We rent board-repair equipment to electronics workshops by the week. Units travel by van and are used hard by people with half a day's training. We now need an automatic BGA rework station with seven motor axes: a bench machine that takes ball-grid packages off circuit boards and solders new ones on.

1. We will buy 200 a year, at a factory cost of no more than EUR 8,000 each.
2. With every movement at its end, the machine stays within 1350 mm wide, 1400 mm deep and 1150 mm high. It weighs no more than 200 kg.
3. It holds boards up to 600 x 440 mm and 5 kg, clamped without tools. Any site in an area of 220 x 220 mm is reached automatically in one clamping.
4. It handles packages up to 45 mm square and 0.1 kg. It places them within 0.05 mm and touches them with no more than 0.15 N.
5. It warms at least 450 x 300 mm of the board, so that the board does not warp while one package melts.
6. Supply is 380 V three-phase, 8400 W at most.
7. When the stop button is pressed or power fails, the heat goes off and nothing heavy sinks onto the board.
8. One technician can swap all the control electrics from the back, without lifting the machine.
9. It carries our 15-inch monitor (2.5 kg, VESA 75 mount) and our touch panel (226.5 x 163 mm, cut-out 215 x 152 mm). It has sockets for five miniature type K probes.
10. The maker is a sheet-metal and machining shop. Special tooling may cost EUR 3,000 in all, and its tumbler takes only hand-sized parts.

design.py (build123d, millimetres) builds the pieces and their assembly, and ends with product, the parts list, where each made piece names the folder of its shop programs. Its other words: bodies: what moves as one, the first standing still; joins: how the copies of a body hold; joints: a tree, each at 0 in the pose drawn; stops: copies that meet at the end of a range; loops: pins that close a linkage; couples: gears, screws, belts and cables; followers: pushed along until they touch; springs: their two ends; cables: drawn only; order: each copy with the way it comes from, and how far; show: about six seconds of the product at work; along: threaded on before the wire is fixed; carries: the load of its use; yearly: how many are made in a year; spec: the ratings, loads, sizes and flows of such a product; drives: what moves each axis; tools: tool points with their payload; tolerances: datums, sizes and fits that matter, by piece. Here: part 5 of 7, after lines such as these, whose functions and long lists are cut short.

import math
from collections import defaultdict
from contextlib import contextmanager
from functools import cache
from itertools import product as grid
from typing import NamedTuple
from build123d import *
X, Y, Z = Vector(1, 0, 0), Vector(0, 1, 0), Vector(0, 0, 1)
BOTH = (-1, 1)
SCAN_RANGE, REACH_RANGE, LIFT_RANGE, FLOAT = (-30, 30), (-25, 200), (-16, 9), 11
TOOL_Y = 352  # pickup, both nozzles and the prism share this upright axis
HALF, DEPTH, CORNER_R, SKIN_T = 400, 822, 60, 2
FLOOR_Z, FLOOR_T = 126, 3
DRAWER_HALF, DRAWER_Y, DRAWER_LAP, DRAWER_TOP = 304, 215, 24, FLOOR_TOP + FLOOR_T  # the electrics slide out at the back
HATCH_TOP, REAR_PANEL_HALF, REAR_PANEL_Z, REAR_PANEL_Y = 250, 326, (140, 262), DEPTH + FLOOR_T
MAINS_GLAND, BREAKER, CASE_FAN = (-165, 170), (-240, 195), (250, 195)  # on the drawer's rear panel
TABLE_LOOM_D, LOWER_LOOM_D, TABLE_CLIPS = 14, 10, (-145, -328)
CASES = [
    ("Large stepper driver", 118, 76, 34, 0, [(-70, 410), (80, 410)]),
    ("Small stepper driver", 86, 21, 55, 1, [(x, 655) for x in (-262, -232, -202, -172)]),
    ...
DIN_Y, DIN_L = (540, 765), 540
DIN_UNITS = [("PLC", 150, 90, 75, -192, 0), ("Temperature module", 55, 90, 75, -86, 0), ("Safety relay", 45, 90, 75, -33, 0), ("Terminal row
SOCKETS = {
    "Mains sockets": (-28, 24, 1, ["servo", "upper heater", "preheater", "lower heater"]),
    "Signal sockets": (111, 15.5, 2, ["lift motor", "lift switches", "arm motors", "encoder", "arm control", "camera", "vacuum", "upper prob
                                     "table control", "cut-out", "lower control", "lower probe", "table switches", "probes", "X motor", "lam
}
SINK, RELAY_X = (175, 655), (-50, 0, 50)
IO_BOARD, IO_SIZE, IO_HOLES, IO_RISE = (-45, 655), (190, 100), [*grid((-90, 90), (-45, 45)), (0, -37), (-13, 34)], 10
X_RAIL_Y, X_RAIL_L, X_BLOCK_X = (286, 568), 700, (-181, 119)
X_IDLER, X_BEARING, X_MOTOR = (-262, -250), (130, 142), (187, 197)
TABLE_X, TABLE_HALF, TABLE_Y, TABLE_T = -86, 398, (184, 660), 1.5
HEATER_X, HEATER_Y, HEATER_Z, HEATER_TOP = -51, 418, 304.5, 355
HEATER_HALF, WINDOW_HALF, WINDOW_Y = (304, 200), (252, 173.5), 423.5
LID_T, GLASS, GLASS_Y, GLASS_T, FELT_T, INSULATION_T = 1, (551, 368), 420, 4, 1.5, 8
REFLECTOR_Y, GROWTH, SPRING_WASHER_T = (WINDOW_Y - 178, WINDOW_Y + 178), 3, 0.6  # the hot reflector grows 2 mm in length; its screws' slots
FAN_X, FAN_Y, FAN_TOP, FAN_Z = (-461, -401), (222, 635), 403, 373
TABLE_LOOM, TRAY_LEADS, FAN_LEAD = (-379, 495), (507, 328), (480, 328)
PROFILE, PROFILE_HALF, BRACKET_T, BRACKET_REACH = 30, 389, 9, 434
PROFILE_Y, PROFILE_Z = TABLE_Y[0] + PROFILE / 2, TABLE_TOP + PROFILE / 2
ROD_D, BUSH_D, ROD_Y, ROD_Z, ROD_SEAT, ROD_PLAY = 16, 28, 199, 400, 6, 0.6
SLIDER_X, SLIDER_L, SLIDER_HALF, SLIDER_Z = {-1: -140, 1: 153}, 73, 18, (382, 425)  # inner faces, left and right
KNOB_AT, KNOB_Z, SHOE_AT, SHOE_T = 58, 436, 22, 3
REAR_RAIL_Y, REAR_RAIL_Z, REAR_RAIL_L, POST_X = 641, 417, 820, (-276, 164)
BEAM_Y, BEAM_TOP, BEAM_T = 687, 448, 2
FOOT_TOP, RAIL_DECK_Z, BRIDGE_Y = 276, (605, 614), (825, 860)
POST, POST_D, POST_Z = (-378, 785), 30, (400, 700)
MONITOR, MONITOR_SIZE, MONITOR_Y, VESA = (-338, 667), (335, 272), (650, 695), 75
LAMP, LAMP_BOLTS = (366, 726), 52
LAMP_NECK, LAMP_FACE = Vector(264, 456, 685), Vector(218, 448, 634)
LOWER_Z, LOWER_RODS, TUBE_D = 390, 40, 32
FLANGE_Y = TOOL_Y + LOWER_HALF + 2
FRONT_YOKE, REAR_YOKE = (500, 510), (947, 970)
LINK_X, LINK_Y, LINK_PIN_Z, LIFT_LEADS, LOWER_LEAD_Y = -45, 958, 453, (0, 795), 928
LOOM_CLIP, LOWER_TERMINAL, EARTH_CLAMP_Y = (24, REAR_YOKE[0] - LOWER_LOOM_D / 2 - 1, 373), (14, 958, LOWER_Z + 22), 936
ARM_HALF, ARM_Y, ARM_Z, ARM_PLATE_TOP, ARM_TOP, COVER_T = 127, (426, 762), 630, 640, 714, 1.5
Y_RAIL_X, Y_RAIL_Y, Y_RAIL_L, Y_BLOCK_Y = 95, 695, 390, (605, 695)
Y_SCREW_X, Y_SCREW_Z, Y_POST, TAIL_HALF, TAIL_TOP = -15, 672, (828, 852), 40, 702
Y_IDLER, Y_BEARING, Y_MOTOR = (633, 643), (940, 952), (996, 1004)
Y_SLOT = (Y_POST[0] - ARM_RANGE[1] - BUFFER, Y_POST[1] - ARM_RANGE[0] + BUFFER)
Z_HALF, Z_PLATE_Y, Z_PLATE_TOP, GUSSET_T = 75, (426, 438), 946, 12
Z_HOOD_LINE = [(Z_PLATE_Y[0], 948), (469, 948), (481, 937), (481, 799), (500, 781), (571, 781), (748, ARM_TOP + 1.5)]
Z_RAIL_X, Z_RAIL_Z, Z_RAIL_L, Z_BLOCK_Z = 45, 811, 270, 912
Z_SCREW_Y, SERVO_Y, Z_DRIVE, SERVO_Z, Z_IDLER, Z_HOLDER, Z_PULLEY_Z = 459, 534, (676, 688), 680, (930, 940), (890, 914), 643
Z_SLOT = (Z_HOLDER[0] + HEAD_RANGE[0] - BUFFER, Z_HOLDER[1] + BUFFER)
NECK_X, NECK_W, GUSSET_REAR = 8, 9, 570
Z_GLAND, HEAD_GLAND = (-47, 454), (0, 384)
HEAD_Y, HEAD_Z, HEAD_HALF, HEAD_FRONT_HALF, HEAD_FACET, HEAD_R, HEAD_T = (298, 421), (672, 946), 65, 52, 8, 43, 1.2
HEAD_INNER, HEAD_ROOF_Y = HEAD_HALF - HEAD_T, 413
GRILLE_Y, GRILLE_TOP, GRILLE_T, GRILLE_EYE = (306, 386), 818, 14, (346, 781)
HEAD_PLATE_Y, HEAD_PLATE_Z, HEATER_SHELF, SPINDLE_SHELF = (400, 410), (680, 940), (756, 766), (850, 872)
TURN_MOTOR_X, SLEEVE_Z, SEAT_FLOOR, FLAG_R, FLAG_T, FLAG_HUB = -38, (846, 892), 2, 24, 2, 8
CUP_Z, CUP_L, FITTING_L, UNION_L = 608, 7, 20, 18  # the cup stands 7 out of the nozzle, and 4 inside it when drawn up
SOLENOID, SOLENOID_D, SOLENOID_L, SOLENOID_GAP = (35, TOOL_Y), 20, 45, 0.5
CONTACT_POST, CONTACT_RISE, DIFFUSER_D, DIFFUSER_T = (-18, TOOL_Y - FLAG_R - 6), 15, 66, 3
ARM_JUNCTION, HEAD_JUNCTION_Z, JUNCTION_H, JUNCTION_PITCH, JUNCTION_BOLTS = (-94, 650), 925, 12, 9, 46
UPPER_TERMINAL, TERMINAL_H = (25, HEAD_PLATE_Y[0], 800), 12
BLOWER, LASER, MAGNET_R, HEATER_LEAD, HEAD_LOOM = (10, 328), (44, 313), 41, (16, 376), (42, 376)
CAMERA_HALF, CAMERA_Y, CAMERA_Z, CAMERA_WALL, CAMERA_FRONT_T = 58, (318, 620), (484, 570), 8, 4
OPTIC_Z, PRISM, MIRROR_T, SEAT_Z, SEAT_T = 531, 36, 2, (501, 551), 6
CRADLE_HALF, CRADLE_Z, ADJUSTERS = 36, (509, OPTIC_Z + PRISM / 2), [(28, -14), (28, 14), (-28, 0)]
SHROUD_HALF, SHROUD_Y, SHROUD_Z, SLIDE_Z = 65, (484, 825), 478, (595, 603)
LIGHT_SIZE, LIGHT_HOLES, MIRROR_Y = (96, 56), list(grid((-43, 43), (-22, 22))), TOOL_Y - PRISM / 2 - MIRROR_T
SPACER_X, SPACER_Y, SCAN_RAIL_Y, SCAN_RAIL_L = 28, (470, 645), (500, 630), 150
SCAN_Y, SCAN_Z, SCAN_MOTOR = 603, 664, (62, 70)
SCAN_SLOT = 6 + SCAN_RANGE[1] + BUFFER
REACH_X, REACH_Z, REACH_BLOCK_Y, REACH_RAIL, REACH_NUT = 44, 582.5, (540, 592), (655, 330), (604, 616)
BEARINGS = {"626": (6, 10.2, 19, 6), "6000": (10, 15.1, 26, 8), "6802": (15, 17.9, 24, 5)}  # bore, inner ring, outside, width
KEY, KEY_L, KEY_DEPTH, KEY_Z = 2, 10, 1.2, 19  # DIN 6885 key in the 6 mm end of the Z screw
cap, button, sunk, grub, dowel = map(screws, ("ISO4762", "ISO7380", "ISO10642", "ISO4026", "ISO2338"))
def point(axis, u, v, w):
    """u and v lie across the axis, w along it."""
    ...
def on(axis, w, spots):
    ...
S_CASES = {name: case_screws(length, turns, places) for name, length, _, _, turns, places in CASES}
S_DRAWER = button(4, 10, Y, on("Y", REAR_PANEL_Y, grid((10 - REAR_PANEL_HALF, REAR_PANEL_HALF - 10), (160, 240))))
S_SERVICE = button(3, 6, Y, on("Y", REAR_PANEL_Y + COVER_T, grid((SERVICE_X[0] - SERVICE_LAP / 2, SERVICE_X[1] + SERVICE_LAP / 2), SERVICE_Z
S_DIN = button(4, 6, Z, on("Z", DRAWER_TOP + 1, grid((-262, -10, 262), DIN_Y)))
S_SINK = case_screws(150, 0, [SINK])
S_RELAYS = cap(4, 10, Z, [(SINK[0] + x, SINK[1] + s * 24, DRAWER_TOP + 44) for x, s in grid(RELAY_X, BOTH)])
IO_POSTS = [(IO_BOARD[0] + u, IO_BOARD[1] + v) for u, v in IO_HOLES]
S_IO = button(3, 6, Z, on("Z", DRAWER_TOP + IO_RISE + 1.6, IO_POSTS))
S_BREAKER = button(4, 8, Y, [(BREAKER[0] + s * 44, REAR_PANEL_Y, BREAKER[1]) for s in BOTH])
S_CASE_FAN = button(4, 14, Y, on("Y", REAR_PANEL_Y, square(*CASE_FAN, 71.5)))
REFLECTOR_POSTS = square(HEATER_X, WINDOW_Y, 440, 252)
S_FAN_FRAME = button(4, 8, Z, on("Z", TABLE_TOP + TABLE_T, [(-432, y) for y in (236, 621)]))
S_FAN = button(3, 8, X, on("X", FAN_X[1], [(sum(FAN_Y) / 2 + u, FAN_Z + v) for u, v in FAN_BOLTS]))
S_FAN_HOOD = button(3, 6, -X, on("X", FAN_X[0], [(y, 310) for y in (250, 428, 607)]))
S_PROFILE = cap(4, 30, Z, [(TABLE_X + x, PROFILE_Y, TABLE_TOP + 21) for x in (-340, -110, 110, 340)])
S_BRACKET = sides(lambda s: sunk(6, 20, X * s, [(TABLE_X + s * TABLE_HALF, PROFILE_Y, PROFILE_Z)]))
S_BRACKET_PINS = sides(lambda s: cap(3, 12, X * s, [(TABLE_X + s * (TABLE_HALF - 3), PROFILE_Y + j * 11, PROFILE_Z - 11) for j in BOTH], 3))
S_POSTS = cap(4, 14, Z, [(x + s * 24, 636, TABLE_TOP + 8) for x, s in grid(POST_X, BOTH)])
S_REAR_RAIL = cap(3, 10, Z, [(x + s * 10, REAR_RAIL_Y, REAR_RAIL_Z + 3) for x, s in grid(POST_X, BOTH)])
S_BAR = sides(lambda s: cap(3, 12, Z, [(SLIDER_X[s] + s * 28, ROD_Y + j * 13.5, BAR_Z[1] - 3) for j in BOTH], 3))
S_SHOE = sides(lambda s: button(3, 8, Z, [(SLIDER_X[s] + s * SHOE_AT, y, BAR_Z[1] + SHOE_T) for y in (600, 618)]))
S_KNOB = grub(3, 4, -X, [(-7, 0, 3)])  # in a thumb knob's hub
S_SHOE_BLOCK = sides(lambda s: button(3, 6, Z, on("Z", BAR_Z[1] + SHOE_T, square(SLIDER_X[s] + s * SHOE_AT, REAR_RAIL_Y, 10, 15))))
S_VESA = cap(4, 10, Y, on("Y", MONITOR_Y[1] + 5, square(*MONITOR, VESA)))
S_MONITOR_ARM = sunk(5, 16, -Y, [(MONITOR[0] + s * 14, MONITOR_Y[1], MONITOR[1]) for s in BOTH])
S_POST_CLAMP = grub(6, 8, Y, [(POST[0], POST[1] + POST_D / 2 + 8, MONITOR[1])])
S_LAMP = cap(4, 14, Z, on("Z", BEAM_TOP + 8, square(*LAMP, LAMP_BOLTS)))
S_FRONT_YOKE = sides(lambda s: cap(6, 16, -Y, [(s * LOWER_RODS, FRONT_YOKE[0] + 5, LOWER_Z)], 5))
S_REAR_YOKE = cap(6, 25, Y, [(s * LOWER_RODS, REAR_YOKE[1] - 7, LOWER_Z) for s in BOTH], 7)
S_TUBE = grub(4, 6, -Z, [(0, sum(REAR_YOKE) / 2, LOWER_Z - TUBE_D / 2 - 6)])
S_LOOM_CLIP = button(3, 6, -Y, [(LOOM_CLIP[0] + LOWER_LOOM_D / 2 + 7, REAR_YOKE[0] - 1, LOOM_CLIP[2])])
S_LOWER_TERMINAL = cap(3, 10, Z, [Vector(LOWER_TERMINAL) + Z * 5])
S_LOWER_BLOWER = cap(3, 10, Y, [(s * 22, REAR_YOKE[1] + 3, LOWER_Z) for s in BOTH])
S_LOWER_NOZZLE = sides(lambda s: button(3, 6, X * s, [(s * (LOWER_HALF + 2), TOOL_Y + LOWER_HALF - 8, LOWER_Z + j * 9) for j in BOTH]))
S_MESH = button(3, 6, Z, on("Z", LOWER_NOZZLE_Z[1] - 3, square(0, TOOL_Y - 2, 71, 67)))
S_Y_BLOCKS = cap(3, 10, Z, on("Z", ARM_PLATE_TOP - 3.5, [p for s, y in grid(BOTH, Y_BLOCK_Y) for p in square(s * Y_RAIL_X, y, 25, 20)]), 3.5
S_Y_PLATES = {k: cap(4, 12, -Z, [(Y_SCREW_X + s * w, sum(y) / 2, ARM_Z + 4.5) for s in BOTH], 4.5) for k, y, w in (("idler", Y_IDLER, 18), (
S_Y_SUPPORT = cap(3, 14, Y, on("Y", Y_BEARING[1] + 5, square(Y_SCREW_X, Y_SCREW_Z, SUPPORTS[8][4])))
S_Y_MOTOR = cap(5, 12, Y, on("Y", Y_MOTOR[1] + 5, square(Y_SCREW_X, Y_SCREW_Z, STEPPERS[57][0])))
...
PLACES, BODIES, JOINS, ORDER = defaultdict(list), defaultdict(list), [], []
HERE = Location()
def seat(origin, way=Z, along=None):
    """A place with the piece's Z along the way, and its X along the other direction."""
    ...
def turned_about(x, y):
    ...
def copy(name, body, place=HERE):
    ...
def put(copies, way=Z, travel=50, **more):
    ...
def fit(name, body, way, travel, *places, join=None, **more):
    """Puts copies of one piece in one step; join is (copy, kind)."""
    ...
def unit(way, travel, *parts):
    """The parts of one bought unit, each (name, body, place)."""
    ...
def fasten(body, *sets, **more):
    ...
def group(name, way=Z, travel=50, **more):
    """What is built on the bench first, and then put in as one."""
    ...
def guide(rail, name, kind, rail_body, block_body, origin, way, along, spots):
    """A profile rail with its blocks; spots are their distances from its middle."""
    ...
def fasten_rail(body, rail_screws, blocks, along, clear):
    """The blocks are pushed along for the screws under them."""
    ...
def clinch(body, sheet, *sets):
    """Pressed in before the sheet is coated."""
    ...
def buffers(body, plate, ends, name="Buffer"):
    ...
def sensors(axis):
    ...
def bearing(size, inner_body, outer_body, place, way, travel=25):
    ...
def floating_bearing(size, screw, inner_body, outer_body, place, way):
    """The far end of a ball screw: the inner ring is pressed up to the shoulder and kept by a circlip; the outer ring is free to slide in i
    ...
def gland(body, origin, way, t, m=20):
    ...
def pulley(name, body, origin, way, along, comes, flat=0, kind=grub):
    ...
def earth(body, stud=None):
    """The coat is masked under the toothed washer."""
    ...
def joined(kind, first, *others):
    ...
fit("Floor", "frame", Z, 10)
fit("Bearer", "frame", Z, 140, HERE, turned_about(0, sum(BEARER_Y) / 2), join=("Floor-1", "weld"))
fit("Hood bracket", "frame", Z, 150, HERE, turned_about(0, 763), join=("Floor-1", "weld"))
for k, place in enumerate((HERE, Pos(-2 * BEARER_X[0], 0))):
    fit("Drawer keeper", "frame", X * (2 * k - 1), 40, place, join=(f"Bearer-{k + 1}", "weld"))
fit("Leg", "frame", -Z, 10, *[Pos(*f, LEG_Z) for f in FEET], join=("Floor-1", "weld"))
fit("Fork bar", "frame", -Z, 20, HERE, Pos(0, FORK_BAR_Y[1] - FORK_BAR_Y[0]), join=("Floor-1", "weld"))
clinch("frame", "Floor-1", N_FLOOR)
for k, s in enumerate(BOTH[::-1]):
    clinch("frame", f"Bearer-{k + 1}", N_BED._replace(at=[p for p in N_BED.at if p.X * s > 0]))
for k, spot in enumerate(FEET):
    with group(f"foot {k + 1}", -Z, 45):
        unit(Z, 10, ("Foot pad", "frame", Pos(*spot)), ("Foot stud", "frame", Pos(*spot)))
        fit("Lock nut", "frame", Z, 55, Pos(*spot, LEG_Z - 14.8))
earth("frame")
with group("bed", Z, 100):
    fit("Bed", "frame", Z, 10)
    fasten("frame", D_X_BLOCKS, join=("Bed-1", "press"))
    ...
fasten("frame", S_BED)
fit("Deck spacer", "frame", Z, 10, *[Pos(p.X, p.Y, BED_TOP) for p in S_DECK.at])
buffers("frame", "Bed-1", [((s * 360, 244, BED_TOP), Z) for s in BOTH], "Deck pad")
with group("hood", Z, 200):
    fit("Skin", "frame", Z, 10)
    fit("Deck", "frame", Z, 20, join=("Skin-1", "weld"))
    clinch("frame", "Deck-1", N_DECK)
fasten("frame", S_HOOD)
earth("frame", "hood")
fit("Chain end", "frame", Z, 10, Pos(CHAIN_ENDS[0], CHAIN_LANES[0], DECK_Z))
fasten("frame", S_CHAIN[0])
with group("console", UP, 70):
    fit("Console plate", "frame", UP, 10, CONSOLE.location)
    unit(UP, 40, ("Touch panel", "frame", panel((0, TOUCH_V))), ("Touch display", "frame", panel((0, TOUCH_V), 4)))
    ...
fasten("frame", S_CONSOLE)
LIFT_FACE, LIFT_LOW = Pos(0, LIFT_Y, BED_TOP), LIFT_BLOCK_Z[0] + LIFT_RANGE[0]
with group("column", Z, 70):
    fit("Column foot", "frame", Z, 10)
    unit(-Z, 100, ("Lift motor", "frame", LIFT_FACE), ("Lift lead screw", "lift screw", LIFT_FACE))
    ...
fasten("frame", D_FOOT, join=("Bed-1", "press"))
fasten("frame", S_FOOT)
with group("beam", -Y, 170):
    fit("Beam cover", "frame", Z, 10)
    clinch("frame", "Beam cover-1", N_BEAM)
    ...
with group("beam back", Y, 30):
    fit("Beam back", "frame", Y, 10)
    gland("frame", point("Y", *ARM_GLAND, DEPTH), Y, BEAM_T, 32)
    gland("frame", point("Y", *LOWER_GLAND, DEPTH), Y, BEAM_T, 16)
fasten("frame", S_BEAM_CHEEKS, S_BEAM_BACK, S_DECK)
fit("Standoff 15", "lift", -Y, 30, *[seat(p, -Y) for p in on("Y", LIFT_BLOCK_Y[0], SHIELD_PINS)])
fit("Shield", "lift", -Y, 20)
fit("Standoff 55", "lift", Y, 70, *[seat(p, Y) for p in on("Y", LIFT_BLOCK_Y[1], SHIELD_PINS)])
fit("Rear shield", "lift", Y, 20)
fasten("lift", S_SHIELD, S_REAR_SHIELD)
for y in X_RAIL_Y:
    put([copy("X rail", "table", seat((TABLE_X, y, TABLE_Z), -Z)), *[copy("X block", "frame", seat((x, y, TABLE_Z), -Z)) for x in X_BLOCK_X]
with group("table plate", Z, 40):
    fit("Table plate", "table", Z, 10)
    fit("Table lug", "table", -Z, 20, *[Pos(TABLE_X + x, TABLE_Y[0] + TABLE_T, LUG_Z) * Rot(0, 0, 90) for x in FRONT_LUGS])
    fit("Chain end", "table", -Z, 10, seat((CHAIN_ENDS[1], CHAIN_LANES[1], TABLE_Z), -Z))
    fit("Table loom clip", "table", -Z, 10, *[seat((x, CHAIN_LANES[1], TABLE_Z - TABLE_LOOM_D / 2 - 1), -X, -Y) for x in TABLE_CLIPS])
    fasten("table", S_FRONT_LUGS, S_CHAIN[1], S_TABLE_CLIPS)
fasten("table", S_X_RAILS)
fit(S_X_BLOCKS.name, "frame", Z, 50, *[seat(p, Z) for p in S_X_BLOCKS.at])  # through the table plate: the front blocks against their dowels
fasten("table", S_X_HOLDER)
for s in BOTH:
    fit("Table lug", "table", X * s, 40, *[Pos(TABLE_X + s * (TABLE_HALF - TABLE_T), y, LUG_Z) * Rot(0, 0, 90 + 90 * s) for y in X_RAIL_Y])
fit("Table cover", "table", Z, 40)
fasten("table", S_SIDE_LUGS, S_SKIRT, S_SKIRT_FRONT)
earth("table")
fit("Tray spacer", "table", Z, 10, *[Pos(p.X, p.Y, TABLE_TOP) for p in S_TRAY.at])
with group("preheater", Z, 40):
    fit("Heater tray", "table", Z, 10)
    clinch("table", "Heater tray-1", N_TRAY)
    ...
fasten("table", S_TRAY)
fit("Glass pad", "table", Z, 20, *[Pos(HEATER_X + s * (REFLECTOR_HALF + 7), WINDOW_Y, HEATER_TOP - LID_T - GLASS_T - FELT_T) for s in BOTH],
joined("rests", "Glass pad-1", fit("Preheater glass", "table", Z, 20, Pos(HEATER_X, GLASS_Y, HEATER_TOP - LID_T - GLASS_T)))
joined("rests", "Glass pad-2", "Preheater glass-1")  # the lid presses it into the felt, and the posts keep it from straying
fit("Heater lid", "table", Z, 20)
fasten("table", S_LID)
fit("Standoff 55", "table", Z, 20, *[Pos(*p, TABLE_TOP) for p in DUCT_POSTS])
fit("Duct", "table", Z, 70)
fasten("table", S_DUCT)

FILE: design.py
with group("fan", Z, 110):
    fit("Fan frame", "table", Z, 10)
    clinch("table", "Fan frame-1", N_FAN_HOOD)
    fit("Cross-flow fan", "table", -X, 70, Pos(FAN_X[1] - TABLE_T, sum(FAN_Y) / 2, FAN_Z))
    fasten("table", S_FAN)
    fit("Fan grommet", "table", X, 12, seat((FAN_X[1], *FAN_LEAD), -X), join=("Fan frame-1", "snap"))
fasten("table", S_FAN_FRAME)
with group("fan hood", Z, 110):
    fit("Fan hood", "table", Z, 10)
    fit("Fan front", "table", -Y, 10, join=("Fan hood-1", "weld"))
    fit("Fan rear", "table", Y, 10, join=("Fan hood-1", "weld"))
fasten("table", S_FAN_HOOD)
fit("Rear post", "table", Z, 60, HERE, Pos(POST_X[1] - POST_X[0], 0))
fasten("table", S_POSTS)

# Lower heater, TIG-welded, and pushed through the lift from the front
with group("lower heater", -Y, 480):
    fit("Air tube", "lower", Y, 10, seat((0, FRONT_YOKE[0], LOWER_Z), Y))
    fit("Heater tube", "lower", -Y, 30, seat((0, FLANGE_Y, LOWER_Z), Y), join=("Air tube-1", "weld"))
    fit("Nozzle flange", "lower", -Y, 20, join=("Heater tube-1", "weld"))
    for s in BOTH:
        with group(f"heater rod {1 + (s > 0)}", X * s, 40):
            fit("Front yoke", "lower", Y, 10, Pos(0, 0, LOWER_Z) * Rot(0, 90 - 90 * s, 0) * Pos(0, 0, -LOWER_Z), join=("Air tube-1", "weld"))
            fit("Heater rod", "lower", Y, 20, seat((s * LOWER_RODS, FRONT_YOKE[1], LOWER_Z), Y))
            fasten("lower", S_FRONT_YOKE[s])
    fit("Lower heater core", "lower", -Y, 125, seat((0, FLANGE_Y, LOWER_Z), Y))
    fit("Lower nozzle", "lower", -Y, 30)
    fit("Nozzle mesh", "lower", Z, 10)
    fasten("lower", S_LOWER_NOZZLE, S_MESH)
fit("Earth clamp", "lower", Y, 40, seat((0, EARTH_CLAMP_Y, LOWER_Z), Y, Z - X), join=("Air tube-1", "clamp"))
fit("Tube bush", "lower", Z, 10, seat((0, LOWER_LEAD_Y, LOWER_Z + TUBE_D / 2), -Z), join=("Air tube-1", "press"))
with group("rear yoke", Y, 50):
    fit("Rear yoke", "lower", Y, 10)
    fit("Loom clip", "lower", -Y, 10, Pos(*LOOM_CLIP))
    fit("Heater terminal", "lower", Z, 10, Pos(*LOWER_TERMINAL))
    fasten("lower", S_LOOM_CLIP, S_LOWER_TERMINAL)
    earth("lower")
fasten("lower", S_REAR_YOKE, S_TUBE)
fit("Blower", "lower", Y, 20, seat((0, REAR_YOKE[1], LOWER_Z), Y, Z))
fasten("lower", S_LOWER_BLOWER)

# Board fixture
BARS = {-1: "left bar", 1: "right bar"}
fit("Front profile", "table", Z, 40)
fasten("table", S_PROFILE)
put([copy("Rear rail", "table", Pos(TABLE_X, REAR_RAIL_Y, REAR_RAIL_Z)), *[copy("Rear block", BARS[s], Pos(SLIDER_X[s] + s * SHOE_AT, REAR_RAIL_Y, REAR_RAIL_Z)) for s in BOTH]], Z, 20)
fasten_rail("table", S_REAR_RAIL, ["Rear block-2"], X, 60)
with group("fixture rod", Z, 60):
    fit("Fixture rod", "table", Z, 10, seat((TABLE_X - BRACKET_REACH - ROD_SEAT + ROD_PLAY, ROD_Y, ROD_Z), X))
    for s in BOTH:
        with group(BARS[s] + " slider", X * s, 420):
            slider = fit("Slider", BARS[s], Z, 10, HERE if s > 0 else turned_about(sum(SLIDER_X.values()) / 2, ROD_Y))
            fit("Ball bush", BARS[s], -X * s, 45, seat((SLIDER_X[s], ROD_Y, ROD_Z), X * s), join=(slider, "press"))
            fit("Slider bush", BARS[s], X * s, 15, seat((SLIDER_X[s] + s * SLIDER_L, ROD_Y, ROD_Z), -X * s), join=(slider, "press"))
fit("End bracket", "table", -X, 20, turned_about(TABLE_X, PROFILE_Y))
fit("End bracket", "table", X, 20, join=("Fixture rod-1", "glue"))  # retaining compound
fasten("table", S_BRACKET, S_BRACKET_PINS)
for s in BOTH:
    fit(BARS[s].split()[0].capitalize() + " board bar", BARS[s], Z, 20)
    fit("Bar shoe", BARS[s], Z, 10, HERE if s > 0 else Pos(SLIDER_X[-1] - SLIDER_X[1] - 2 * SHOE_AT, 0))
    fasten(BARS[s], S_BAR[s], S_SHOE[s], S_SHOE_BLOCK[s])
    fit("Brass stud", BARS[s], Z, 25, Pos(SLIDER_X[s] + s * KNOB_AT, ROD_Y, ROD_Z + ROD_D / 2 + 40))
    fit("Thumb knob", BARS[s], Z, 20, knob := Pos(SLIDER_X[s] + s * KNOB_AT, ROD_Y, KNOB_Z))
    fasten(BARS[s], S_KNOB._replace(at=[knob.position + S_KNOB.at[0]]))

# Arm and its drive
Y_SEAT, Y_FACE = seat((Y_SCREW_X, Y_BEARING[1], Y_SCREW_Z), Y), seat((Y_SCREW_X, Y_MOTOR[1], Y_SCREW_Z), -Y)
with group("arm", path=[[0, 0, 1], [0, -420, 0], [0, 0, 200]]):
    fit("Arm plate", "arm", Z, 30)
    Y_STOPS = buffers("arm", "Arm plate-1", [((Y_SCREW_X, y, ARM_Z + 5), -Y * s) for y, s in zip(Y_SLOT, BOTH)])
    SCAN_STOPS = buffers("arm", "Arm plate-1", [((s * SCAN_SLOT, SCAN_Y, ARM_Z + 5), -X * s) for s in BOTH])
    fit("Y bearing plate", "arm", Z, 20)
    fasten("arm", S_Y_PLATES["bearing"])
    unit(Y, 20, ("FK08 support", "arm", Y_SEAT), ("FK08 core", "y screw", Y_SEAT))
    fasten("arm", S_Y_SUPPORT)
    with group("y screw", path=[[0, -50, 0], [0, 0, 90]]):
        unit(Z, 10, ("Y ball screw", "y screw", Y_SEAT), ("Y ball nut", "frame", seat((Y_SCREW_X, Y_POST[0], Y_SCREW_Z), -Y, Z)))
        fit("Y nut post", "frame", Y, 170)
        fasten("frame", S_Y_NUT)
        floating_bearing("626", "Y ball screw-1", "y screw", "arm", seat((Y_SCREW_X, Y_IDLER[1], Y_SCREW_Z), -Y), -Y)
    fit("Y idler plate", "arm", -Y, 15)
    fasten("arm", S_Y_PLATES["idler"])
    joined("clamp", fit("Y coupling", "y screw", Y, 20, Y_SEAT * Pos(0, 0, 18)), "Y ball screw-1", "Y motor shaft-1")
    fit("Y motor plate", "arm", Y, 20)
    fasten("arm", S_Y_PLATES["motor"])
    unit(Y, 30, ("Y motor", "arm", Y_FACE), ("Y motor shaft", "y screw", Y_FACE))
    fasten("arm", S_Y_MOTOR)
    sensors("arm")
    fit("Scan motor plate", "arm", Z, 20)
    fasten("arm", S_SCAN_PLATE)
    sensors("scan")
    fit("Junction block", "arm", Z, 20, Pos(*ARM_JUNCTION, ARM_PLATE_TOP))
    fasten("arm", S_ARM_JUNCTION)
    earth("arm")

    # Z column
    Z_SEAT, SERVO_FACE = seat((0, Z_SCREW_Y, Z_DRIVE[0]), -Z), seat((0, SERVO_Y, SERVO_Z), -Z)
    with group("z column", Z, 70):
        fit("Z drive plate", "arm", Z, 10)
        unit(-Z, 20, ("FK08 support", "arm", Z_SEAT), ("FK08 core", "z screw", Z_SEAT))
        unit(Z, 45, ("Z servo", "arm", SERVO_FACE), ("Z servo shaft", "z rotor", SERVO_FACE))
        fasten("arm", S_Z_SUPPORT, S_SERVO)
        with group("z screw", Z, 55):
            unit(Z, 10, ("Z ball screw", "z screw", Z_SEAT), ("Z ball nut", "head", Pos(0, Z_SCREW_Y, Z_HOLDER[1])))
            fit("Z nut holder", "head", -Z, 280)
            fasten("head", S_Z_NUT)
            floating_bearing("626", "Z ball screw-1", "z screw", "arm", Pos(0, Z_SCREW_Y, Z_IDLER[0]), Z)
        fit("Key", "z screw", -X, 10, Z_SEAT * Pos(KEY_DEPTH - 3 - KEY / 2, 0, KEY_Z))
        pulley("Z screw pulley", "z screw", (0, Z_SCREW_Y, Z_PULLEY_Z + 16.5), -Z, X, -Z, 0.5)
        pulley("Servo pulley", "z rotor", (0, SERVO_Y, Z_PULLEY_Z + 21), -Z, X, -Z, 0.5)
        fit("Z belt", "arm", Z, 0, seat((0, Z_SCREW_Y, Z_PULLEY_Z + 1.2), Z, Y), in_place="wound")  # an endless belt, slipped over its pulleys
        with group("z plate", -Y, 40):
            fit("Z plate", "arm", Y, 10)
            Z_STOPS = buffers("arm", "Z plate-1", [((NECK_X, sum(Z_PLATE_Y) / 2, z), -Z * s) for z, s in zip(Z_SLOT, BOTH)], "Z buffer")
            sensors("head")
        fit("Left gusset", "arm", -X, 20)
        fit("Right gusset", "arm", X, 20)
        fit("Belt guard", "arm", Y, 10)
        fasten("arm", S_GUSSETS, S_Z_DRIVE, S_BELT_GUARD)
        fit("Z idler plate", "arm", Z, 15)
        fasten("arm", S_Z_IDLER)
        for s in BOTH:
            _, carriage = guide("Z rail", "Z block", "MGN15H", "arm", "head", (s * Z_RAIL_X, Z_PLATE_Y[0], Z_RAIL_Z), -Y, Z, [Z_BLOCK_Z - Z_RAIL_Z])
            fasten_rail("arm", S_Z_RAIL[s], [carriage], Z, -60)
    fasten("arm", D_GUSSET, join=("Arm plate-1", "press"))
    fasten("arm", S_Z_FEET)

    # Camera slides
    for y in SCAN_RAIL_Y:
        guide("Scan rail", "Scan block", "MGN9C", "arm", "scan", (0, y, ARM_Z), -Z, X, [-SPACER_X, SPACER_X])
    fasten("arm", S_SCAN_RAIL)
    SCAN_FACE, REACH_FACE = seat((SCAN_MOTOR[1], SCAN_Y, SCAN_Z), -X), seat((REACH_X, SHROUD_Y[1] + 8, REACH_Z), -Y)
    with group("camera slide", -Z, 80):
        fit("Slide plate", "scan", Z, 10)
        fit("Scan nut post", "scan", Z, 20)
        fasten("scan", S_SCAN_POST)
        fit("Scan spacer", "scan", Z, 20, HERE, Pos(-2 * SPACER_X, 0))
        _, *carriages = guide("Reach rail", "Reach block", "MGN12H", "scan", "camera", (0, REACH_RAIL[0], SLIDE_Z[0]), -Z, Y, [y - REACH_RAIL[0] for y in REACH_BLOCK_Y])
        fasten_rail("scan", S_REACH_RAIL, carriages, Y, 90)
        fit("Bumper", "scan", -Z, 12, *[seat(p, -Z) for p in on("Z", SLIDE_Z[0], REACH_STOPS)])
        with group("reach drive", Y, 290):
            fit("Reach motor plate", "scan", Y, 10)
            unit(Y, 290, ("Reach motor", "scan", REACH_FACE), ("Reach lead screw", "reach screw", REACH_FACE))
            fasten("scan", S_REACH_MOTOR)
        fasten("scan", S_REACH_PLATE)
        with group("reach nut", -Y, 70):
            fit("Reach nut lug", "camera", Y, 10)
            fit("Reach nut", "camera", -Y, 10, seat((REACH_X, REACH_NUT[0], REACH_Z), -Y))
            fasten("camera", S_REACH_NUT)
    fasten("scan", S_SCAN_BLOCKS)
    sensors("reach")

    # Camera box
    with group("camera", -Z, 40):
        fit("Left camera side", "camera", Z, 10)
        with group("prism", X, 20):
            fit("Prism seat", "camera", Z, 10)
            fit("Disc spring stack", "camera", Z, 50, *[Pos(u, TOOL_Y + v, SEAT_Z[0] + SEAT_T) for u, v in ADJUSTERS])
            fit("Prism cradle", "camera", Z, 45)
            fasten("camera", S_ADJUSTERS)
            fit("Mirror", "camera", Z, 45, seat((0, MIRROR_Y, OPTIC_Z), Y), join=("Prism cradle-1", "glue"))
            fit("Prism", "camera", Z, 45, Pos(0, TOOL_Y, OPTIC_Z - PRISM / 2), join=("Prism cradle-1", "glue"))
            for s in BOTH:
                fit("Light board", "camera", Z * s, 10, seat((0, TOOL_Y, SEAT_Z[s > 0]), Z * s, X * s))
            fasten("camera", S_LIGHTS)
        with group("zoom camera", X, 120):
            fit("Camera mount", "camera", Z, 10)
            fit("Zoom camera", "camera", X, 10, Pos(0, 386, OPTIC_Z))
            fasten("camera", S_CAMERA)
        fit("Right camera side", "camera", X, 20)
        fit("Camera lid", "camera", Z, 20)
        fasten("camera", S_PRISM_SEAT, S_CAMERA_MOUNT, S_CAMERA_LID)
        with group("camera front", -Y, 20):
            fit("Camera front", "camera", Y, 10)
            fit("Tray ledge", "camera", -Y, 10)
            fit("Chip tray", "camera", Z, 10)
            fit("Tray knob", "camera", Z, 12, Pos(*TRAY_KNOB, CAMERA_Z[1]))
            fasten("camera", S_TRAY_LEDGE, S_CHIP_TRAY)
        fit("Camera window", "camera", Z, 10, Pos(*WINDOW[:2], CAMERA_Z[1] - 2.4), join=("Camera lid-1", "glue"))
        fit("Window frame", "camera", Z, 10)
        fasten("camera", S_CAMERA_FRONT, S_WINDOW)
        fit("Camera hanger", "camera", Z, 10)
    fasten("camera", S_REACH_BLOCKS, S_REACH_LUG)
    fit("Camera floor", "camera", -Z, 20)
    fasten("camera", S_CAMERA_CHIN, S_CAMERA_FLOOR)
    with group("shroud", -Y, 350):
        fit("Shroud floor", "scan", Z, 10)
        clinch("scan", "Shroud floor-1", N_SHROUD)
        fit("Shroud side", "scan", X, 10)
        fit("Shroud side", "scan", -X, 10, Pos(COVER_T - 2 * SHROUD_HALF, 0))
        fasten("scan", S_SHROUD_FLOOR)
    fit("Shroud bar", "scan", -Y, 20)
    fasten("scan", S_SHROUD, S_SHROUD_BAR)
fasten("arm", S_Y_BLOCKS)
fasten("frame", S_Y_POST)

unit(X, 130, ("Scan motor", "arm", SCAN_FACE), ("Scan lead screw", "scan screw", SCAN_FACE))
fasten("arm", S_SCAN_MOTOR)
fit("Scan nut", "scan", -X, 60, seat((-6, SCAN_Y, SCAN_Z), -X))
fasten("scan", S_SCAN_NUT)
fit("Drag link", "arm", -X, 60)
fasten("arm", S_LINK)
fit("Link pin", "lower", X, 30, seat((LINK_X + 19, LINK_Y, LINK_PIN_Z), -X), join=("Rear yoke-1", "press"))

# Covers of the arm; the Z housing is TIG-welded
with group("arm cover", Z, 330):
    fit("Arm cover", "arm", Z, 10)
    gland("arm", (ARM_LOOM[0], ARM_Y[1], ARM_LOOM[1]), Y, COVER_T, 32)
fit("Tail cover", "arm", Z, 80)
with group("z hood", Z, 250):
    fit("Z hood", "arm", Z, 10)
    fit("Z hood side", "arm", X, 10, join=("Z hood-1", "weld"))
    fit("Z hood side", "arm", -X, 10, Pos(-2 * Z_HALF - COVER_T, 0), join=("Z hood-1", "weld"))
    gland("arm", (*Z_GLAND, Z_HOOD_LINE[0][1]), Z, COVER_T)
fasten("arm", S_ARM_COVER, S_TAIL_COVER, S_Z_HOOD)

# Head
TOOL, SOLENOID_SEAT = Pos(0, TOOL_Y), Pos(*SOLENOID, SPINDLE_SHELF[1])
LOWER_BEARING, UPPER_BEARING = (TOOL * Pos(0, 0, z) for z in (SPINDLE_SHELF[0] + SEAT_FLOOR, SPINDLE_SHELF[1] - BEARINGS["6802"][3]))
TURN_FACE = seat((TURN_MOTOR_X, TOOL_Y, SPINDLE_SHELF[1] - 4), Z, -Y)
with group("head", -Y, 140):
    fit("Head plate", "head", Y, 10)
    fit("Head junction block", "head", -Y, 20, seat((0, HEAD_PLATE_Y[0], HEAD_JUNCTION_Z), -Y))
    fit("Heater terminal", "head", -Y, 20, seat(UPPER_TERMINAL, -Y))
    fasten("head", S_HEAD_JUNCTION, S_UPPER_TERMINAL)
    with group("spindle", -Y, 20):
        fit("Spindle shelf", "head", Z, 10)
        with group("sleeve", Z, 30):  # the sleeve stands on the anvil for its lower bearing, and that is pressed into the shelf by its outer ring
            fit("Spindle sleeve", "spindle", Z, 10, TOOL * Pos(0, 0, SLEEVE_Z[0]))
            lower = bearing("6802", "spindle", "head", LOWER_BEARING, Z, 45)
        fit("Bearing spacer", "head", Z, 40, LOWER_BEARING * Pos(0, 0, BEARINGS["6802"][3]))
        upper = bearing("6802", "spindle", "head", UPPER_BEARING, Z, 30)  # pressed by both rings at once, with the anvil under sleeve and shelf
        for inner, outer in (lower, upper):
            JOINS += [[inner, "Spindle sleeve-1", "press"], [outer, "Spindle shelf-1", "press"]]
        unit(-Z, 30, ("Turn motor", "head", TURN_FACE), ("Turn motor shaft", "turn rotor", TURN_FACE))
        fasten("head", S_TURN_MOTOR)
        pulley("Spindle pulley", "spindle", (0, TOOL_Y, SPINDLE_SHELF[1]), Z, -Y, Z, kind=cap)  # the screw's head is the home flag
        pulley("Turn motor pulley", "turn rotor", (TURN_MOTOR_X, TOOL_Y, SPINDLE_SHELF[1] + 1), Z, -Y, Z, 0.5)
        fit("Turn belt", "head", Z, 0, seat((0, TOOL_Y, SPINDLE_SHELF[1] + 8.5), Z, -X), in_place="wound")  # an endless belt, slipped over its pulleys
        unit(Z, 70, ("Spline nut", "spindle", TOOL * Pos(0, 0, SLEEVE_Z[0] + 4)), ("Spline shaft", "pickup", TOOL * Pos(0, 0, PICKUP_Z[1])))
        JOINS.append(["Spline nut-1", "Spindle sleeve-1", "glue"])  # retaining compound
        unit(Z, 50, ("Pickup solenoid", "head", SOLENOID_SEAT), ("Solenoid plunger", "plunger", SOLENOID_SEAT))
        fasten("head", S_SOLENOID)
        fit("Float spring", "spindle", Z, 40, TOOL * Pos(0, 0, SLEEVE_Z[1] - SPRING_L))
        fit("Contact flag", "pickup", Z, 20, TOOL * Pos(0, 0, SLEEVE_Z[1]))
        fasten("pickup", S_FLAG)
        fit("Tube fitting", "pickup", -Z, 15, TOOL * Pos(0, 0, SLEEVE_Z[0] - FLOAT - FITTING_L), join=("Spline shaft-1", "crimp"))  # a compression fitting: its nuts squeeze a ferrule on shaft and tube
        sensors("turn")
    with group("upper heater", -Y, 120):
        fit("Heater barrel", "head", Z, 10, TOOL)
        with group("diffuser", Z, 100):
            fit("Diffuser", "head", Z, 10, TOOL * Pos(0, 0, CORE_Z - DIFFUSER_T), join=("Heater barrel-1", "press"))
            fit("Guide bush", "head", Z, 10, TOOL * Pos(0, 0, CORE_Z - DIFFUSER_T), join=("Diffuser-1", "press"))
        fit("Mica liner", "head", Z, 100, TOOL * Pos(0, 0, CORE_Z))
        fit("Upper heater core", "head", Z, 100, TOOL * Pos(0, 0, CORE_Z))
        fit("Heater shelf", "head", Z, 10)
        fasten("head", S_BARREL, S_CORE)
        earth("head")
        fit("Blower", "head", Z, 10, Pos(*BLOWER, HEATER_SHELF[1]))
        fit("Laser", "head", Z, 25, Pos(*LASER, HEATER_SHELF[0] - 10))  # points straight down; the controller knows its offset
        with group("collar", -Z, 15):
            fit("Nozzle collar", "head", Z, 10, TOOL)
            fit("Magnet", "head", Z, 12, *[TOOL * Pos(*p, NOZZLE_SEAT) for p in MAGNETS])
        fasten("head", S_UPPER_BLOWER, S_LASER, S_COLLAR)
    fasten("head", D_SHELVES["heater"], join=("Heater shelf-1", "press"))
    fasten("head", D_SHELVES["spindle"], join=("Spindle shelf-1", "press"))
    fasten("head", S_SHELVES)
    fit("Pickup tube", "pickup", -Z, 230, TOOL * Pos(0, 0, PICKUP_Z[0]), join=("Tube fitting-1", "crimp"))
    fit("Suction cup", "pickup", -Z, 10, TOOL * Pos(0, 0, CUP_Z), join=("Pickup tube-1", "press"))
    with group("nozzle", -Z, 45):  # TIG-welded
        fit("Nozzle disc", "head", Z, 10, TOOL)
        for k in range(4):
            fit("Nozzle wall", "head", -Z, 10, TOOL * Rot(0, 0, 90 * k), join=("Nozzle disc-1", "weld"))
        JOINS += [[f"Nozzle wall-{k + 1}", f"Nozzle wall-{(k + 1) % 4 + 1}", "weld"] for k in range(4)]
    joined("magnet", "Nozzle disc-1", *[f"Magnet-{k + 1}" for k in range(4)])
fasten("head", S_Z_BLOCKS, S_Z_HOLDER)
fit("Rotary union", "pickup", Z, 15, TOOL * Pos(0, 0, UNION_Z), join=("Spline shaft-1", "press"))
fit("Standoff 15", "head", Z, 12, Pos(*CONTACT_POST, SPINDLE_SHELF[1]))
sensors("contact")
with group("head cover", -Y, 140):  # TIG-welded and ground smooth
    fit("Head front", "head", Y, 10)
    for s, side in zip(BOTH, ("Left", "Right")):
        corner = fit(side + " head corner", "head", X * s, 20, join=("Head front-1", "weld"))
        fit("Head side", "head", X * s, 10, HERE if s > 0 else Pos(-HEAD_HALF - HEAD_INNER, 0), join=(corner, "weld"))
    for s in BOTH:
        fit("Head fan", "head", -X * s, 15, seat((s * HEAD_INNER, *GRILLE_EYE), -X * s))
        fasten("head", S_HEAD_FAN[s])
        fit("Head grille", "head", X * s, 15, HERE if s > 0 else turned_about(0, GRILLE_EYE[0]))
        fasten("head", S_GRILLE[s])
    gland("head", (*HEAD_GLAND, HEAD_Z[1]), Z, HEAD_T)
fasten("head", S_HEAD_COVER)

# Monitor and lamp
MONITOR_BACK = seat((MONITOR[0], MONITOR_Y[1], MONITOR[1]), -Y)
with group("monitor", Z, 70):
    fit("Monitor plate", "frame", Y, 10)
    fit("Monitor arm", "frame", Y, 10)
    fasten("frame", S_MONITOR_ARM)
    unit(-Y, 10, ("Monitor", "frame", MONITOR_BACK), ("Monitor screen", "frame", MONITOR_BACK * Pos(0, 2, MONITOR_DEPTH - 5)))
    fasten("frame", S_VESA)
fasten("frame", S_POST_CLAMP)
fit("Post cap", "frame", Z, 15, Pos(*POST, POST_Z[1]), join=("Monitor post-1", "press"))
LAMP_HEAD = seat(LAMP_NECK, LAMP_AXIS, (-Y + LAMP_AXIS * LAMP_AXIS.Y).normalized().rotate(Axis((0, 0, 0), LAMP_AXIS), 10))
unit(Z, 20, ("Lamp base", "frame", Pos(*LAMP, BEAM_TOP)), ("Lamp neck", "frame", HERE), ("Lamp barrel", "frame", LAMP_HEAD), ("Lamp fins", "frame", LAMP_HEAD), ("Lamp lens", "frame", LAMP_HEAD), ("Lamp button", "frame", LAMP_HEAD * seat((27, 0, 25), X)))
fasten("frame", S_LAMP, path=[[0, 0, 60], [110, 0, 0]])

# Electrics: wired on their drawer at the bench and pushed in from the back; the machine's leads are then plugged in through the service opening
with group("electrics", Y, 630):
    fit("Electrics plate", "frame", Z, 10)
    clinch("frame", "Electrics plate-1", N_DRAWER)
    earth("frame", "drawer")
    for name, _, _, _, turns, spots in CASES:
        fit(name, "frame", Z, 90, *[Pos(*p, DRAWER_TOP) * Rot(0, 0, 90 * turns) for p in spots])
        fasten("frame", S_CASES[name])
    fit("DIN rail", "frame", Z, 90, *[Pos(0, y, DRAWER_TOP) for y in DIN_Y])
    fasten("frame", S_DIN)
    for name, *_, x, rail in DIN_UNITS + [(name, row[0], 1) for name, row in SOCKETS.items()]:
        fit(name, "frame", Z, 90, Pos(x, DIN_Y[rail], DRAWER_TOP), join=(f"DIN rail-{rail + 1}", "snap"))
    fit("Relay sink", "frame", Z, 90, Pos(*SINK, DRAWER_TOP))
    fasten("frame", S_SINK)
    fit("Solid-state relay", "frame", Z, 50, *[Pos(SINK[0] + x, SINK[1], DRAWER_TOP + 40) for x in RELAY_X])
    fit("Standoff 10", "frame", Z, 10, *[Pos(*p, DRAWER_TOP) for p in IO_POSTS])
    fit("IO board", "frame", Z, 80, Pos(*IO_BOARD, DRAWER_TOP + IO_RISE))
    fit("Case fan", "frame", -Y, 30, seat(point("Y", *CASE_FAN, DEPTH), -Y))
    fit("Breaker", "frame", -Y, 30, seat(point("Y", *BREAKER, DEPTH), Y))
    fasten("frame", S_RELAYS, S_IO, S_CASE_FAN, S_BREAKER)
    gland("frame", point("Y", *MAINS_GLAND, REAR_PANEL_Y), Y, FLOOR_T, 25)
fit("Service lid", "frame", Y, 10)
fasten("frame", S_DRAWER, S_SERVICE)

if __name__ == "__main__":
    assembly = Compound(children=[
        PLACES["Floor"][0] * make_floor(),  # Floor-1
        *[at * make_bearer() for at in PLACES["Bearer"]],  # Bearer
        *[at * make_hood_bracket() for at in PLACES["Hood bracket"]],  # Hood bracket
        *[at * make_drawer_keeper() for at in PLACES["Drawer keeper"]],  # Drawer keeper
        *[at * make_leg() for at in PLACES["Leg"]],  # Leg
        *[at * make_fork_bar() for at in PLACES["Fork bar"]],  # Fork bar
        *[at * make_clinch_nut(4) for at in PLACES["Clinch nut M4"]],  # Clinch nut M4
        *[at * make_clinch_nut(5) for at in PLACES["Clinch nut M5"]],  # Clinch nut M5
        *[at * make_clinch_nut(6) for at in PLACES["Clinch nut M6"]],  # Clinch nut M6
        *[at * make_foot_pad() for at in PLACES["Foot pad"]],  # Foot pad
        *[at * make_foot_stud() for at in PLACES["Foot stud"]],  # Foot stud
        *[at * make_nut(24, 16, 14.8) for at in PLACES["Lock nut"]],  # Lock nut
        *[at * make_ring(10, 5.3, 1) for at in PLACES["Toothed washer"]],  # Toothed washer
        *[at * make_ring(10, 5.3, 1) for at in PLACES["Earth tag"]],  # Earth tag
        PLACES["Bed"][0] * make_bed(),  # Bed-1
        *[at * make_dowel(6, 12) for at in PLACES["Dowel 6x12"]],  # Dowel 6x12
        *[at * make_buffer() for at in PLACES["Buffer"]],  # Buffer
        PLACES["X bearing plate"][0] * make_x_bearing_plate(),  # X bearing plate-1
        PLACES["FK12 support"][0] * make_support(12),  # FK12 support-1
        PLACES["FK12 core"][0] * make_support_core(12),  # FK12 core-1
        PLACES["X ball screw"][0] * make_ball_screw(16, X_BEARING[1] - X_IDLER[1]),  # X ball screw-1
        PLACES["X ball nut"][0] * make_ball_nut(16),  # X ball nut-1
        PLACES["X nut holder"][0] * make_x_nut_holder(),  # X nut holder-1
        PLACES["Bearing 6000 inner ring"][0] * make_ring(15.1, 10, 8),  # Bearing 6000 inner ring-1
        PLACES["Bearing 6000 outer ring"][0] * make_ring(26, 15.2, 8),  # Bearing 6000 outer ring-1
        PLACES["Circlip 10"][0] * make_circlip(10),  # Circlip 10-1
        PLACES["X idler plate"][0] * make_x_idler_plate(),  # X idler plate-1
        PLACES["X coupling"][0] * make_coupling(25, 10),  # X coupling-1
        PLACES["X motor plate"][0] * make_x_motor_plate(),  # X motor plate-1
        PLACES["X motor"][0] * make_stepper(57, 76),  # X motor-1
        PLACES["X motor shaft"][0] * make_motor_shaft(8, 69.9, 20),  # X motor shaft-1
        *[at * make_sensor() for at in PLACES["End proximity switch"]],  # End proximity switch
        *[at * make_ring(10, 4.5, 4) for at in PLACES["Deck spacer"]],  # Deck spacer
        *[at * make_buffer(12, 4) for at in PLACES["Deck pad"]],  # Deck pad
        PLACES["Skin"][0] * make_skin(),  # Skin-1
        PLACES["Deck"][0] * make_deck(),  # Deck-1
        *[at * make_clinch_nut(3) for at in PLACES["Clinch nut M3"]],  # Clinch nut M3
        *[at * make_chain_end() for at in PLACES["Chain end"]],  # Chain end
        PLACES["Console plate"][0] * make_console_plate(),  # Console plate-1
        PLACES["Touch panel"][0] * make_touch_panel(),  # Touch panel-1
        PLACES["Touch display"][0] * make_pane(155.6, 87.6, 1),  # Touch display-1
        *[at * make_mounting_hook() for at in PLACES["Mounting hook"]],  # Mounting hook
        PLACES["Selector"][0] * make_panel_switch(22, 29, 11, 42),  # Selector-1
        PLACES["Selector handle"][0] * make_selector_handle(),  # Selector handle-1
        PLACES["Stop button"][0] * make_panel_switch(22, 32, 13, 42),  # Stop button-1
        PLACES["Stop button head"][0] * make_stop_head(),  # Stop button head-1
        *[at * make_panel_switch(16, 24, 12, 26) for at in PLACES["Light dial"]],  # Light dial
        *[at * make_dial_knob() for at in PLACES["Light dial knob"]],  # Light dial knob
        *[at * make_push_button() for at in PLACES["Push button"]],  # Push button
        *[at * make_nut(27, 22, 5) for at in PLACES["Panel nut M22"]],  # Panel nut M22
        *[at * make_nut(19, 16, 3) for at in PLACES["Panel nut M16"]],  # Panel nut M16
        *[at * make_joystick() for at in PLACES["Joystick"]],  # Joystick
        PLACES["Column foot"][0] * make_column_foot(),  # Column foot-1
        PLACES["Lift motor"][0] * make_stepper(42, 40),  # Lift motor-1
        PLACES["Lift lead screw"][0] * make_motor_shaft(8, 33.9, 91),  # Lift lead screw-1
        *[at * make_lift_rod() for at in PLACES["Lift rod"]],  # Lift rod
        *[at * make_ring(22, 16.2, LIFT_LOW - FOOT_TOP) for at in PLACES["Lift stop sleeve"]],  # Lift stop sleeve
        PLACES["Lift block"][0] * make_lift_block(),  # Lift block-1
        *[at * make_ring(28, 16.04, 70) for at in PLACES["Long ball bush"]],  # Long ball bush
        PLACES["Lift nut"][0] * make_lead_nut(),  # Lift nut-1
        *[at * make_ring(24, 6.4, 3) for at in PLACES["Lift stop washer"]],  # Lift stop washer
        PLACES["Left cheek"][0] * make_left_cheek(),  # Left cheek-1
        PLACES["Right cheek"][0] * make_right_cheek(),  # Right cheek-1
        *[at * make_dowel(6, 24) for at in PLACES["Dowel 6x24"]],  # Dowel 6x24
        PLACES["Rail deck"][0] * make_rail_deck(),  # Rail deck-1
        *[at * make_rail("MGN15C", Y_RAIL_L) for at in PLACES["Y rail"]],  # Y rail
        *[at * make_rail_block("MGN15C") for at in PLACES["Y block"]],  # Y block
        *[at * make_dowel(8, 20) for at in PLACES["Dowel 8x20"]],  # Dowel 8x20
        PLACES["Beam cover"][0] * make_beam_cover(),  # Beam cover-1
        PLACES["Left beam end"][0] * make_left_beam_end(),  # Left beam end-1
        PLACES["Right beam end"][0] * make_right_beam_end(),  # Right beam end-1
        PLACES["Post socket"][0] * make_post_socket(),  # Post socket-1
        PLACES["Monitor post"][0] * make_monitor_post(),  # Monitor post-1
        *[at * make_probe_socket() for at in PLACES["Probe socket"]],  # Probe socket
        PLACES["Beam back"][0] * make_beam_back(),  # Beam back-1
        *[at * make_gland(32) for at in PLACES["Large conduit gland"]],  # Large conduit gland
        *[at * make_nut(41, 32, 5) for at in PLACES["Gland nut M32"]],  # Gland nut M32
        PLACES["Cable gland M16"][0] * make_cable_gland(16, LOWER_LOOM_D),  # Cable gland M16-1
        PLACES["Gland nut M16"][0] * make_nut(22, 16, 5),  # Gland nut M16-1
        *[at * make_standoff(15) for at in PLACES["Standoff 15"]],  # Standoff 15
        PLACES["Shield"][0] * make_shield(),  # Shield-1
        *[at * make_standoff(55) for at in PLACES["Standoff 55"]],  # Standoff 55
        PLACES["Rear shield"][0] * make_rear_shield(),  # Rear shield-1
        *[at * make_rail("EGW20CA", X_RAIL_L) for at in PLACES["X rail"]],  # X rail
        *[at * make_rail_block("EGW20CA") for at in PLACES["X block"]],  # X block
        PLACES["Table plate"][0] * make_table_plate(),  # Table plate-1
        *[at * make_table_lug() for at in PLACES["Table lug"]],  # Table lug
        *[at * make_loom_clip(TABLE_LOOM_D) for at in PLACES["Table loom clip"]],  # Table loom clip
        PLACES["Table cover"][0] * make_table_cover(),  # Table cover-1
        *[at * make_ring(14, 5.5, 5) for at in PLACES["Tray spacer"]],  # Tray spacer
        PLACES["Heater tray"][0] * make_heater_tray(),  # Heater tray-1
        *[at * make_ring(4.2, 3, 10) for at in PLACES["Clinch standoff"]],  # Clinch standoff

        PLACES["Insulation"][0] * make_pane(500, 356, INSULATION_T, 0, tuple((x - HEATER_X, y - WINDOW_Y) for x, y in REFLECTOR_POSTS)),  # Insulation-1
        PLACES["Reflector"][0] * make_reflector(),  # Reflector-1
        PLACES["Zone thermocouple"][0] * make_zone_thermocouple(),  # Zone thermocouple-1
        PLACES["Probe nut"][0] * make_nut(10, 6, 3),  # Probe nut-1
        PLACES["Thermal cut-out"][0] * make_thermal_cut_out(),  # Thermal cut-out-1
        *[at * make_nut(5.5, 3, 2.4) for at in PLACES["Nut M3"]],  # Nut M3
        *[at * make_ring(18, 14, 1) for at in PLACES["Emitter clip"]],  # Emitter clip
        *[at * make_emitter() for at in PLACES["Infrared emitter"]],  # Infrared emitter
        *[at * make_ring(7, 3.2, SPRING_WASHER_T) for at in PLACES["Spring washer"]],  # Spring washer
        *[at * make_standoff(48) for at in PLACES["Standoff 48"]],  # Standoff 48
        PLACES["Tray grommet"][0] * make_grommet(18, TABLE_T),  # Tray grommet-1
        *[at * make_rocker() for at in PLACES["Rocker switch"]],  # Rocker switch
        *[at * make_pane(8, 346, FELT_T + 0.3) for at in PLACES["Glass pad"]],  # Glass pad
        PLACES["Preheater glass"][0] * make_pane(*GLASS, GLASS_T, 3),  # Preheater glass-1
        PLACES["Heater lid"][0] * make_heater_lid(),  # Heater lid-1
        PLACES["Duct"][0] * make_duct(),  # Duct-1
        PLACES["Fan frame"][0] * make_fan_frame(),  # Fan frame-1
        PLACES["Cross-flow fan"][0] * make_cross_fan(),  # Cross-flow fan-1
        PLACES["Fan grommet"][0] * make_grommet(12, TABLE_T),  # Fan grommet-1
        PLACES["Fan hood"][0] * make_fan_hood(),  # Fan hood-1
        PLACES["Fan front"][0] * make_fan_front(),  # Fan front-1
        PLACES["Fan rear"][0] * make_fan_rear(),  # Fan rear-1
        *[at * make_rear_post() for at in PLACES["Rear post"]],  # Rear post
        PLACES["Air tube"][0] * make_air_tube(),  # Air tube-1
        PLACES["Heater tube"][0] * make_heater_tube(),  # Heater tube-1
        PLACES["Nozzle flange"][0] * make_nozzle_flange(),  # Nozzle flange-1
        *[at * make_front_yoke() for at in PLACES["Front yoke"]],  # Front yoke
        *[at * make_heater_rod() for at in PLACES["Heater rod"]],  # Heater rod
        PLACES["Lower heater core"][0] * make_lower_core(),  # Lower heater core-1
        PLACES["Lower nozzle"][0] * make_lower_nozzle(),  # Lower nozzle-1
        PLACES["Nozzle mesh"][0] * make_nozzle_mesh(),  # Nozzle mesh-1
        PLACES["Earth clamp"][0] * make_earth_clamp(),  # Earth clamp-1
        PLACES["Tube bush"][0] * make_tube_bush(),  # Tube bush-1
        PLACES["Rear yoke"][0] * make_rear_yoke(),  # Rear yoke-1
        PLACES["Loom clip"][0] * make_loom_clip(LOWER_LOOM_D),  # Loom clip-1
        *[at * make_heater_terminal() for at in PLACES["Heater terminal"]],  # Heater terminal
        *[at * make_blower() for at in PLACES["Blower"]],  # Blower
        PLACES["Front profile"][0] * make_front_profile(),  # Front profile-1
        PLACES["Rear rail"][0] * make_rail("MGN9C", REAR_RAIL_L),  # Rear rail-1
        *[at * make_rail_block("MGN9C") for at in PLACES["Rear block"]],  # Rear block
        PLACES["Fixture rod"][0] * make_fixture_rod(),  # Fixture rod-1
        *[at * make_slider() for at in PLACES["Slider"]],  # Slider
        *[at * make_ring(28, 16.04, 37) for at in PLACES["Ball bush"]],  # Ball bush
        *[at * make_slider_bush() for at in PLACES["Slider bush"]],  # Slider bush
        *[at * make_end_bracket() for at in PLACES["End bracket"]],  # End bracket
        PLACES["Left board bar"][0] * make_left_board_bar(),  # Left board bar-1
        *[at * make_bar_shoe() for at in PLACES["Bar shoe"]],  # Bar shoe
        *[at * make_brass_stud() for at in PLACES["Brass stud"]],  # Brass stud
        *[at * make_thumb_knob() for at in PLACES["Thumb knob"]],  # Thumb knob
        PLACES["Right board bar"][0] * make_right_board_bar(),  # Right board bar-1
        PLACES["Arm plate"][0] * make_arm_plate(),  # Arm plate-1
        PLACES["Y bearing plate"][0] * make_y_bearing_plate(),  # Y bearing plate-1
        *[at * make_support(8) for at in PLACES["FK08 support"]],  # FK08 support
        *[at * make_support_core(8) for at in PLACES["FK08 core"]],  # FK08 core
        PLACES["Y ball screw"][0] * make_ball_screw(12, Y_BEARING[1] - Y_IDLER[1]),  # Y ball screw-1
        PLACES["Y ball nut"][0] * make_ball_nut(12),  # Y ball nut-1
        PLACES["Y nut post"][0] * make_y_nut_post(),  # Y nut post-1
        *[at * make_ring(10.2, 6, 6) for at in PLACES["Bearing 626 inner ring"]],  # Bearing 626 inner ring
        *[at * make_ring(19, 10.3, 6) for at in PLACES["Bearing 626 outer ring"]],  # Bearing 626 outer ring
        *[at * make_circlip(6) for at in PLACES["Circlip 6"]],  # Circlip 6
        PLACES["Y idler plate"][0] * make_y_idler_plate(),  # Y idler plate-1
        PLACES["Y coupling"][0] * make_coupling(20, 6),  # Y coupling-1
        PLACES["Y motor plate"][0] * make_y_motor_plate(),  # Y motor plate-1
        PLACES["Y motor"][0] * make_stepper(57, 56),  # Y motor-1
        PLACES["Y motor shaft"][0] * make_motor_shaft(8, 49.9, 20),  # Y motor shaft-1
        *[at * make_sensor() for at in PLACES["Proximity switch"]],  # Proximity switch
        PLACES["Scan motor plate"][0] * make_scan_motor_plate(),  # Scan motor plate-1
        PLACES["Junction block"][0] * make_junction(3),  # Junction block-1
        PLACES["Z drive plate"][0] * make_z_drive_plate(),  # Z drive plate-1
        PLACES["Z servo"][0] * make_servo(),  # Z servo-1
        PLACES["Z servo shaft"][0] * make_motor_shaft(14, 59.9, 30, 0.5),  # Z servo shaft-1
        PLACES["Z ball screw"][0] * make_ball_screw(12, Z_IDLER[0] - Z_DRIVE[0], True),  # Z ball screw-1
        PLACES["Z ball nut"][0] * make_ball_nut(12),  # Z ball nut-1
        PLACES["Z nut holder"][0] * make_z_nut_holder(),  # Z nut holder-1
        PLACES["Z idler plate"][0] * make_z_idler_plate(),  # Z idler plate-1
        PLACES["Key"][0] * make_pane(KEY, KEY, KEY_L),  # Key-1
        PLACES["Z screw pulley"][0] * make_pulley("Z screw pulley"),  # Z screw pulley-1
        PLACES["Servo pulley"][0] * make_pulley("Servo pulley"),  # Servo pulley-1
        PLACES["Z belt"][0] * make_belt("Z screw pulley", "Servo pulley", SERVO_Y - Z_SCREW_Y, 8.6, 1.2),  # Z belt-1
        PLACES["Z plate"][0] * make_z_plate(),  # Z plate-1
        *[at * make_buffer(6) for at in PLACES["Z buffer"]],  # Z buffer
        PLACES["Left gusset"][0] * make_left_gusset(),  # Left gusset-1
        PLACES["Right gusset"][0] * make_right_gusset(),  # Right gusset-1
        PLACES["Belt guard"][0] * make_belt_guard(),  # Belt guard-1
        *[at * make_rail("MGN15H", Z_RAIL_L) for at in PLACES["Z rail"]],  # Z rail
        *[at * make_rail_block("MGN15H") for at in PLACES["Z block"]],  # Z block
        *[at * make_dowel(5, 20) for at in PLACES["Dowel 5x20"]],  # Dowel 5x20
        *[at * make_rail("MGN9C", SCAN_RAIL_L) for at in PLACES["Scan rail"]],  # Scan rail
        *[at * make_rail_block("MGN9C") for at in PLACES["Scan block"]],  # Scan block
        PLACES["Slide plate"][0] * make_slide_plate(),  # Slide plate-1
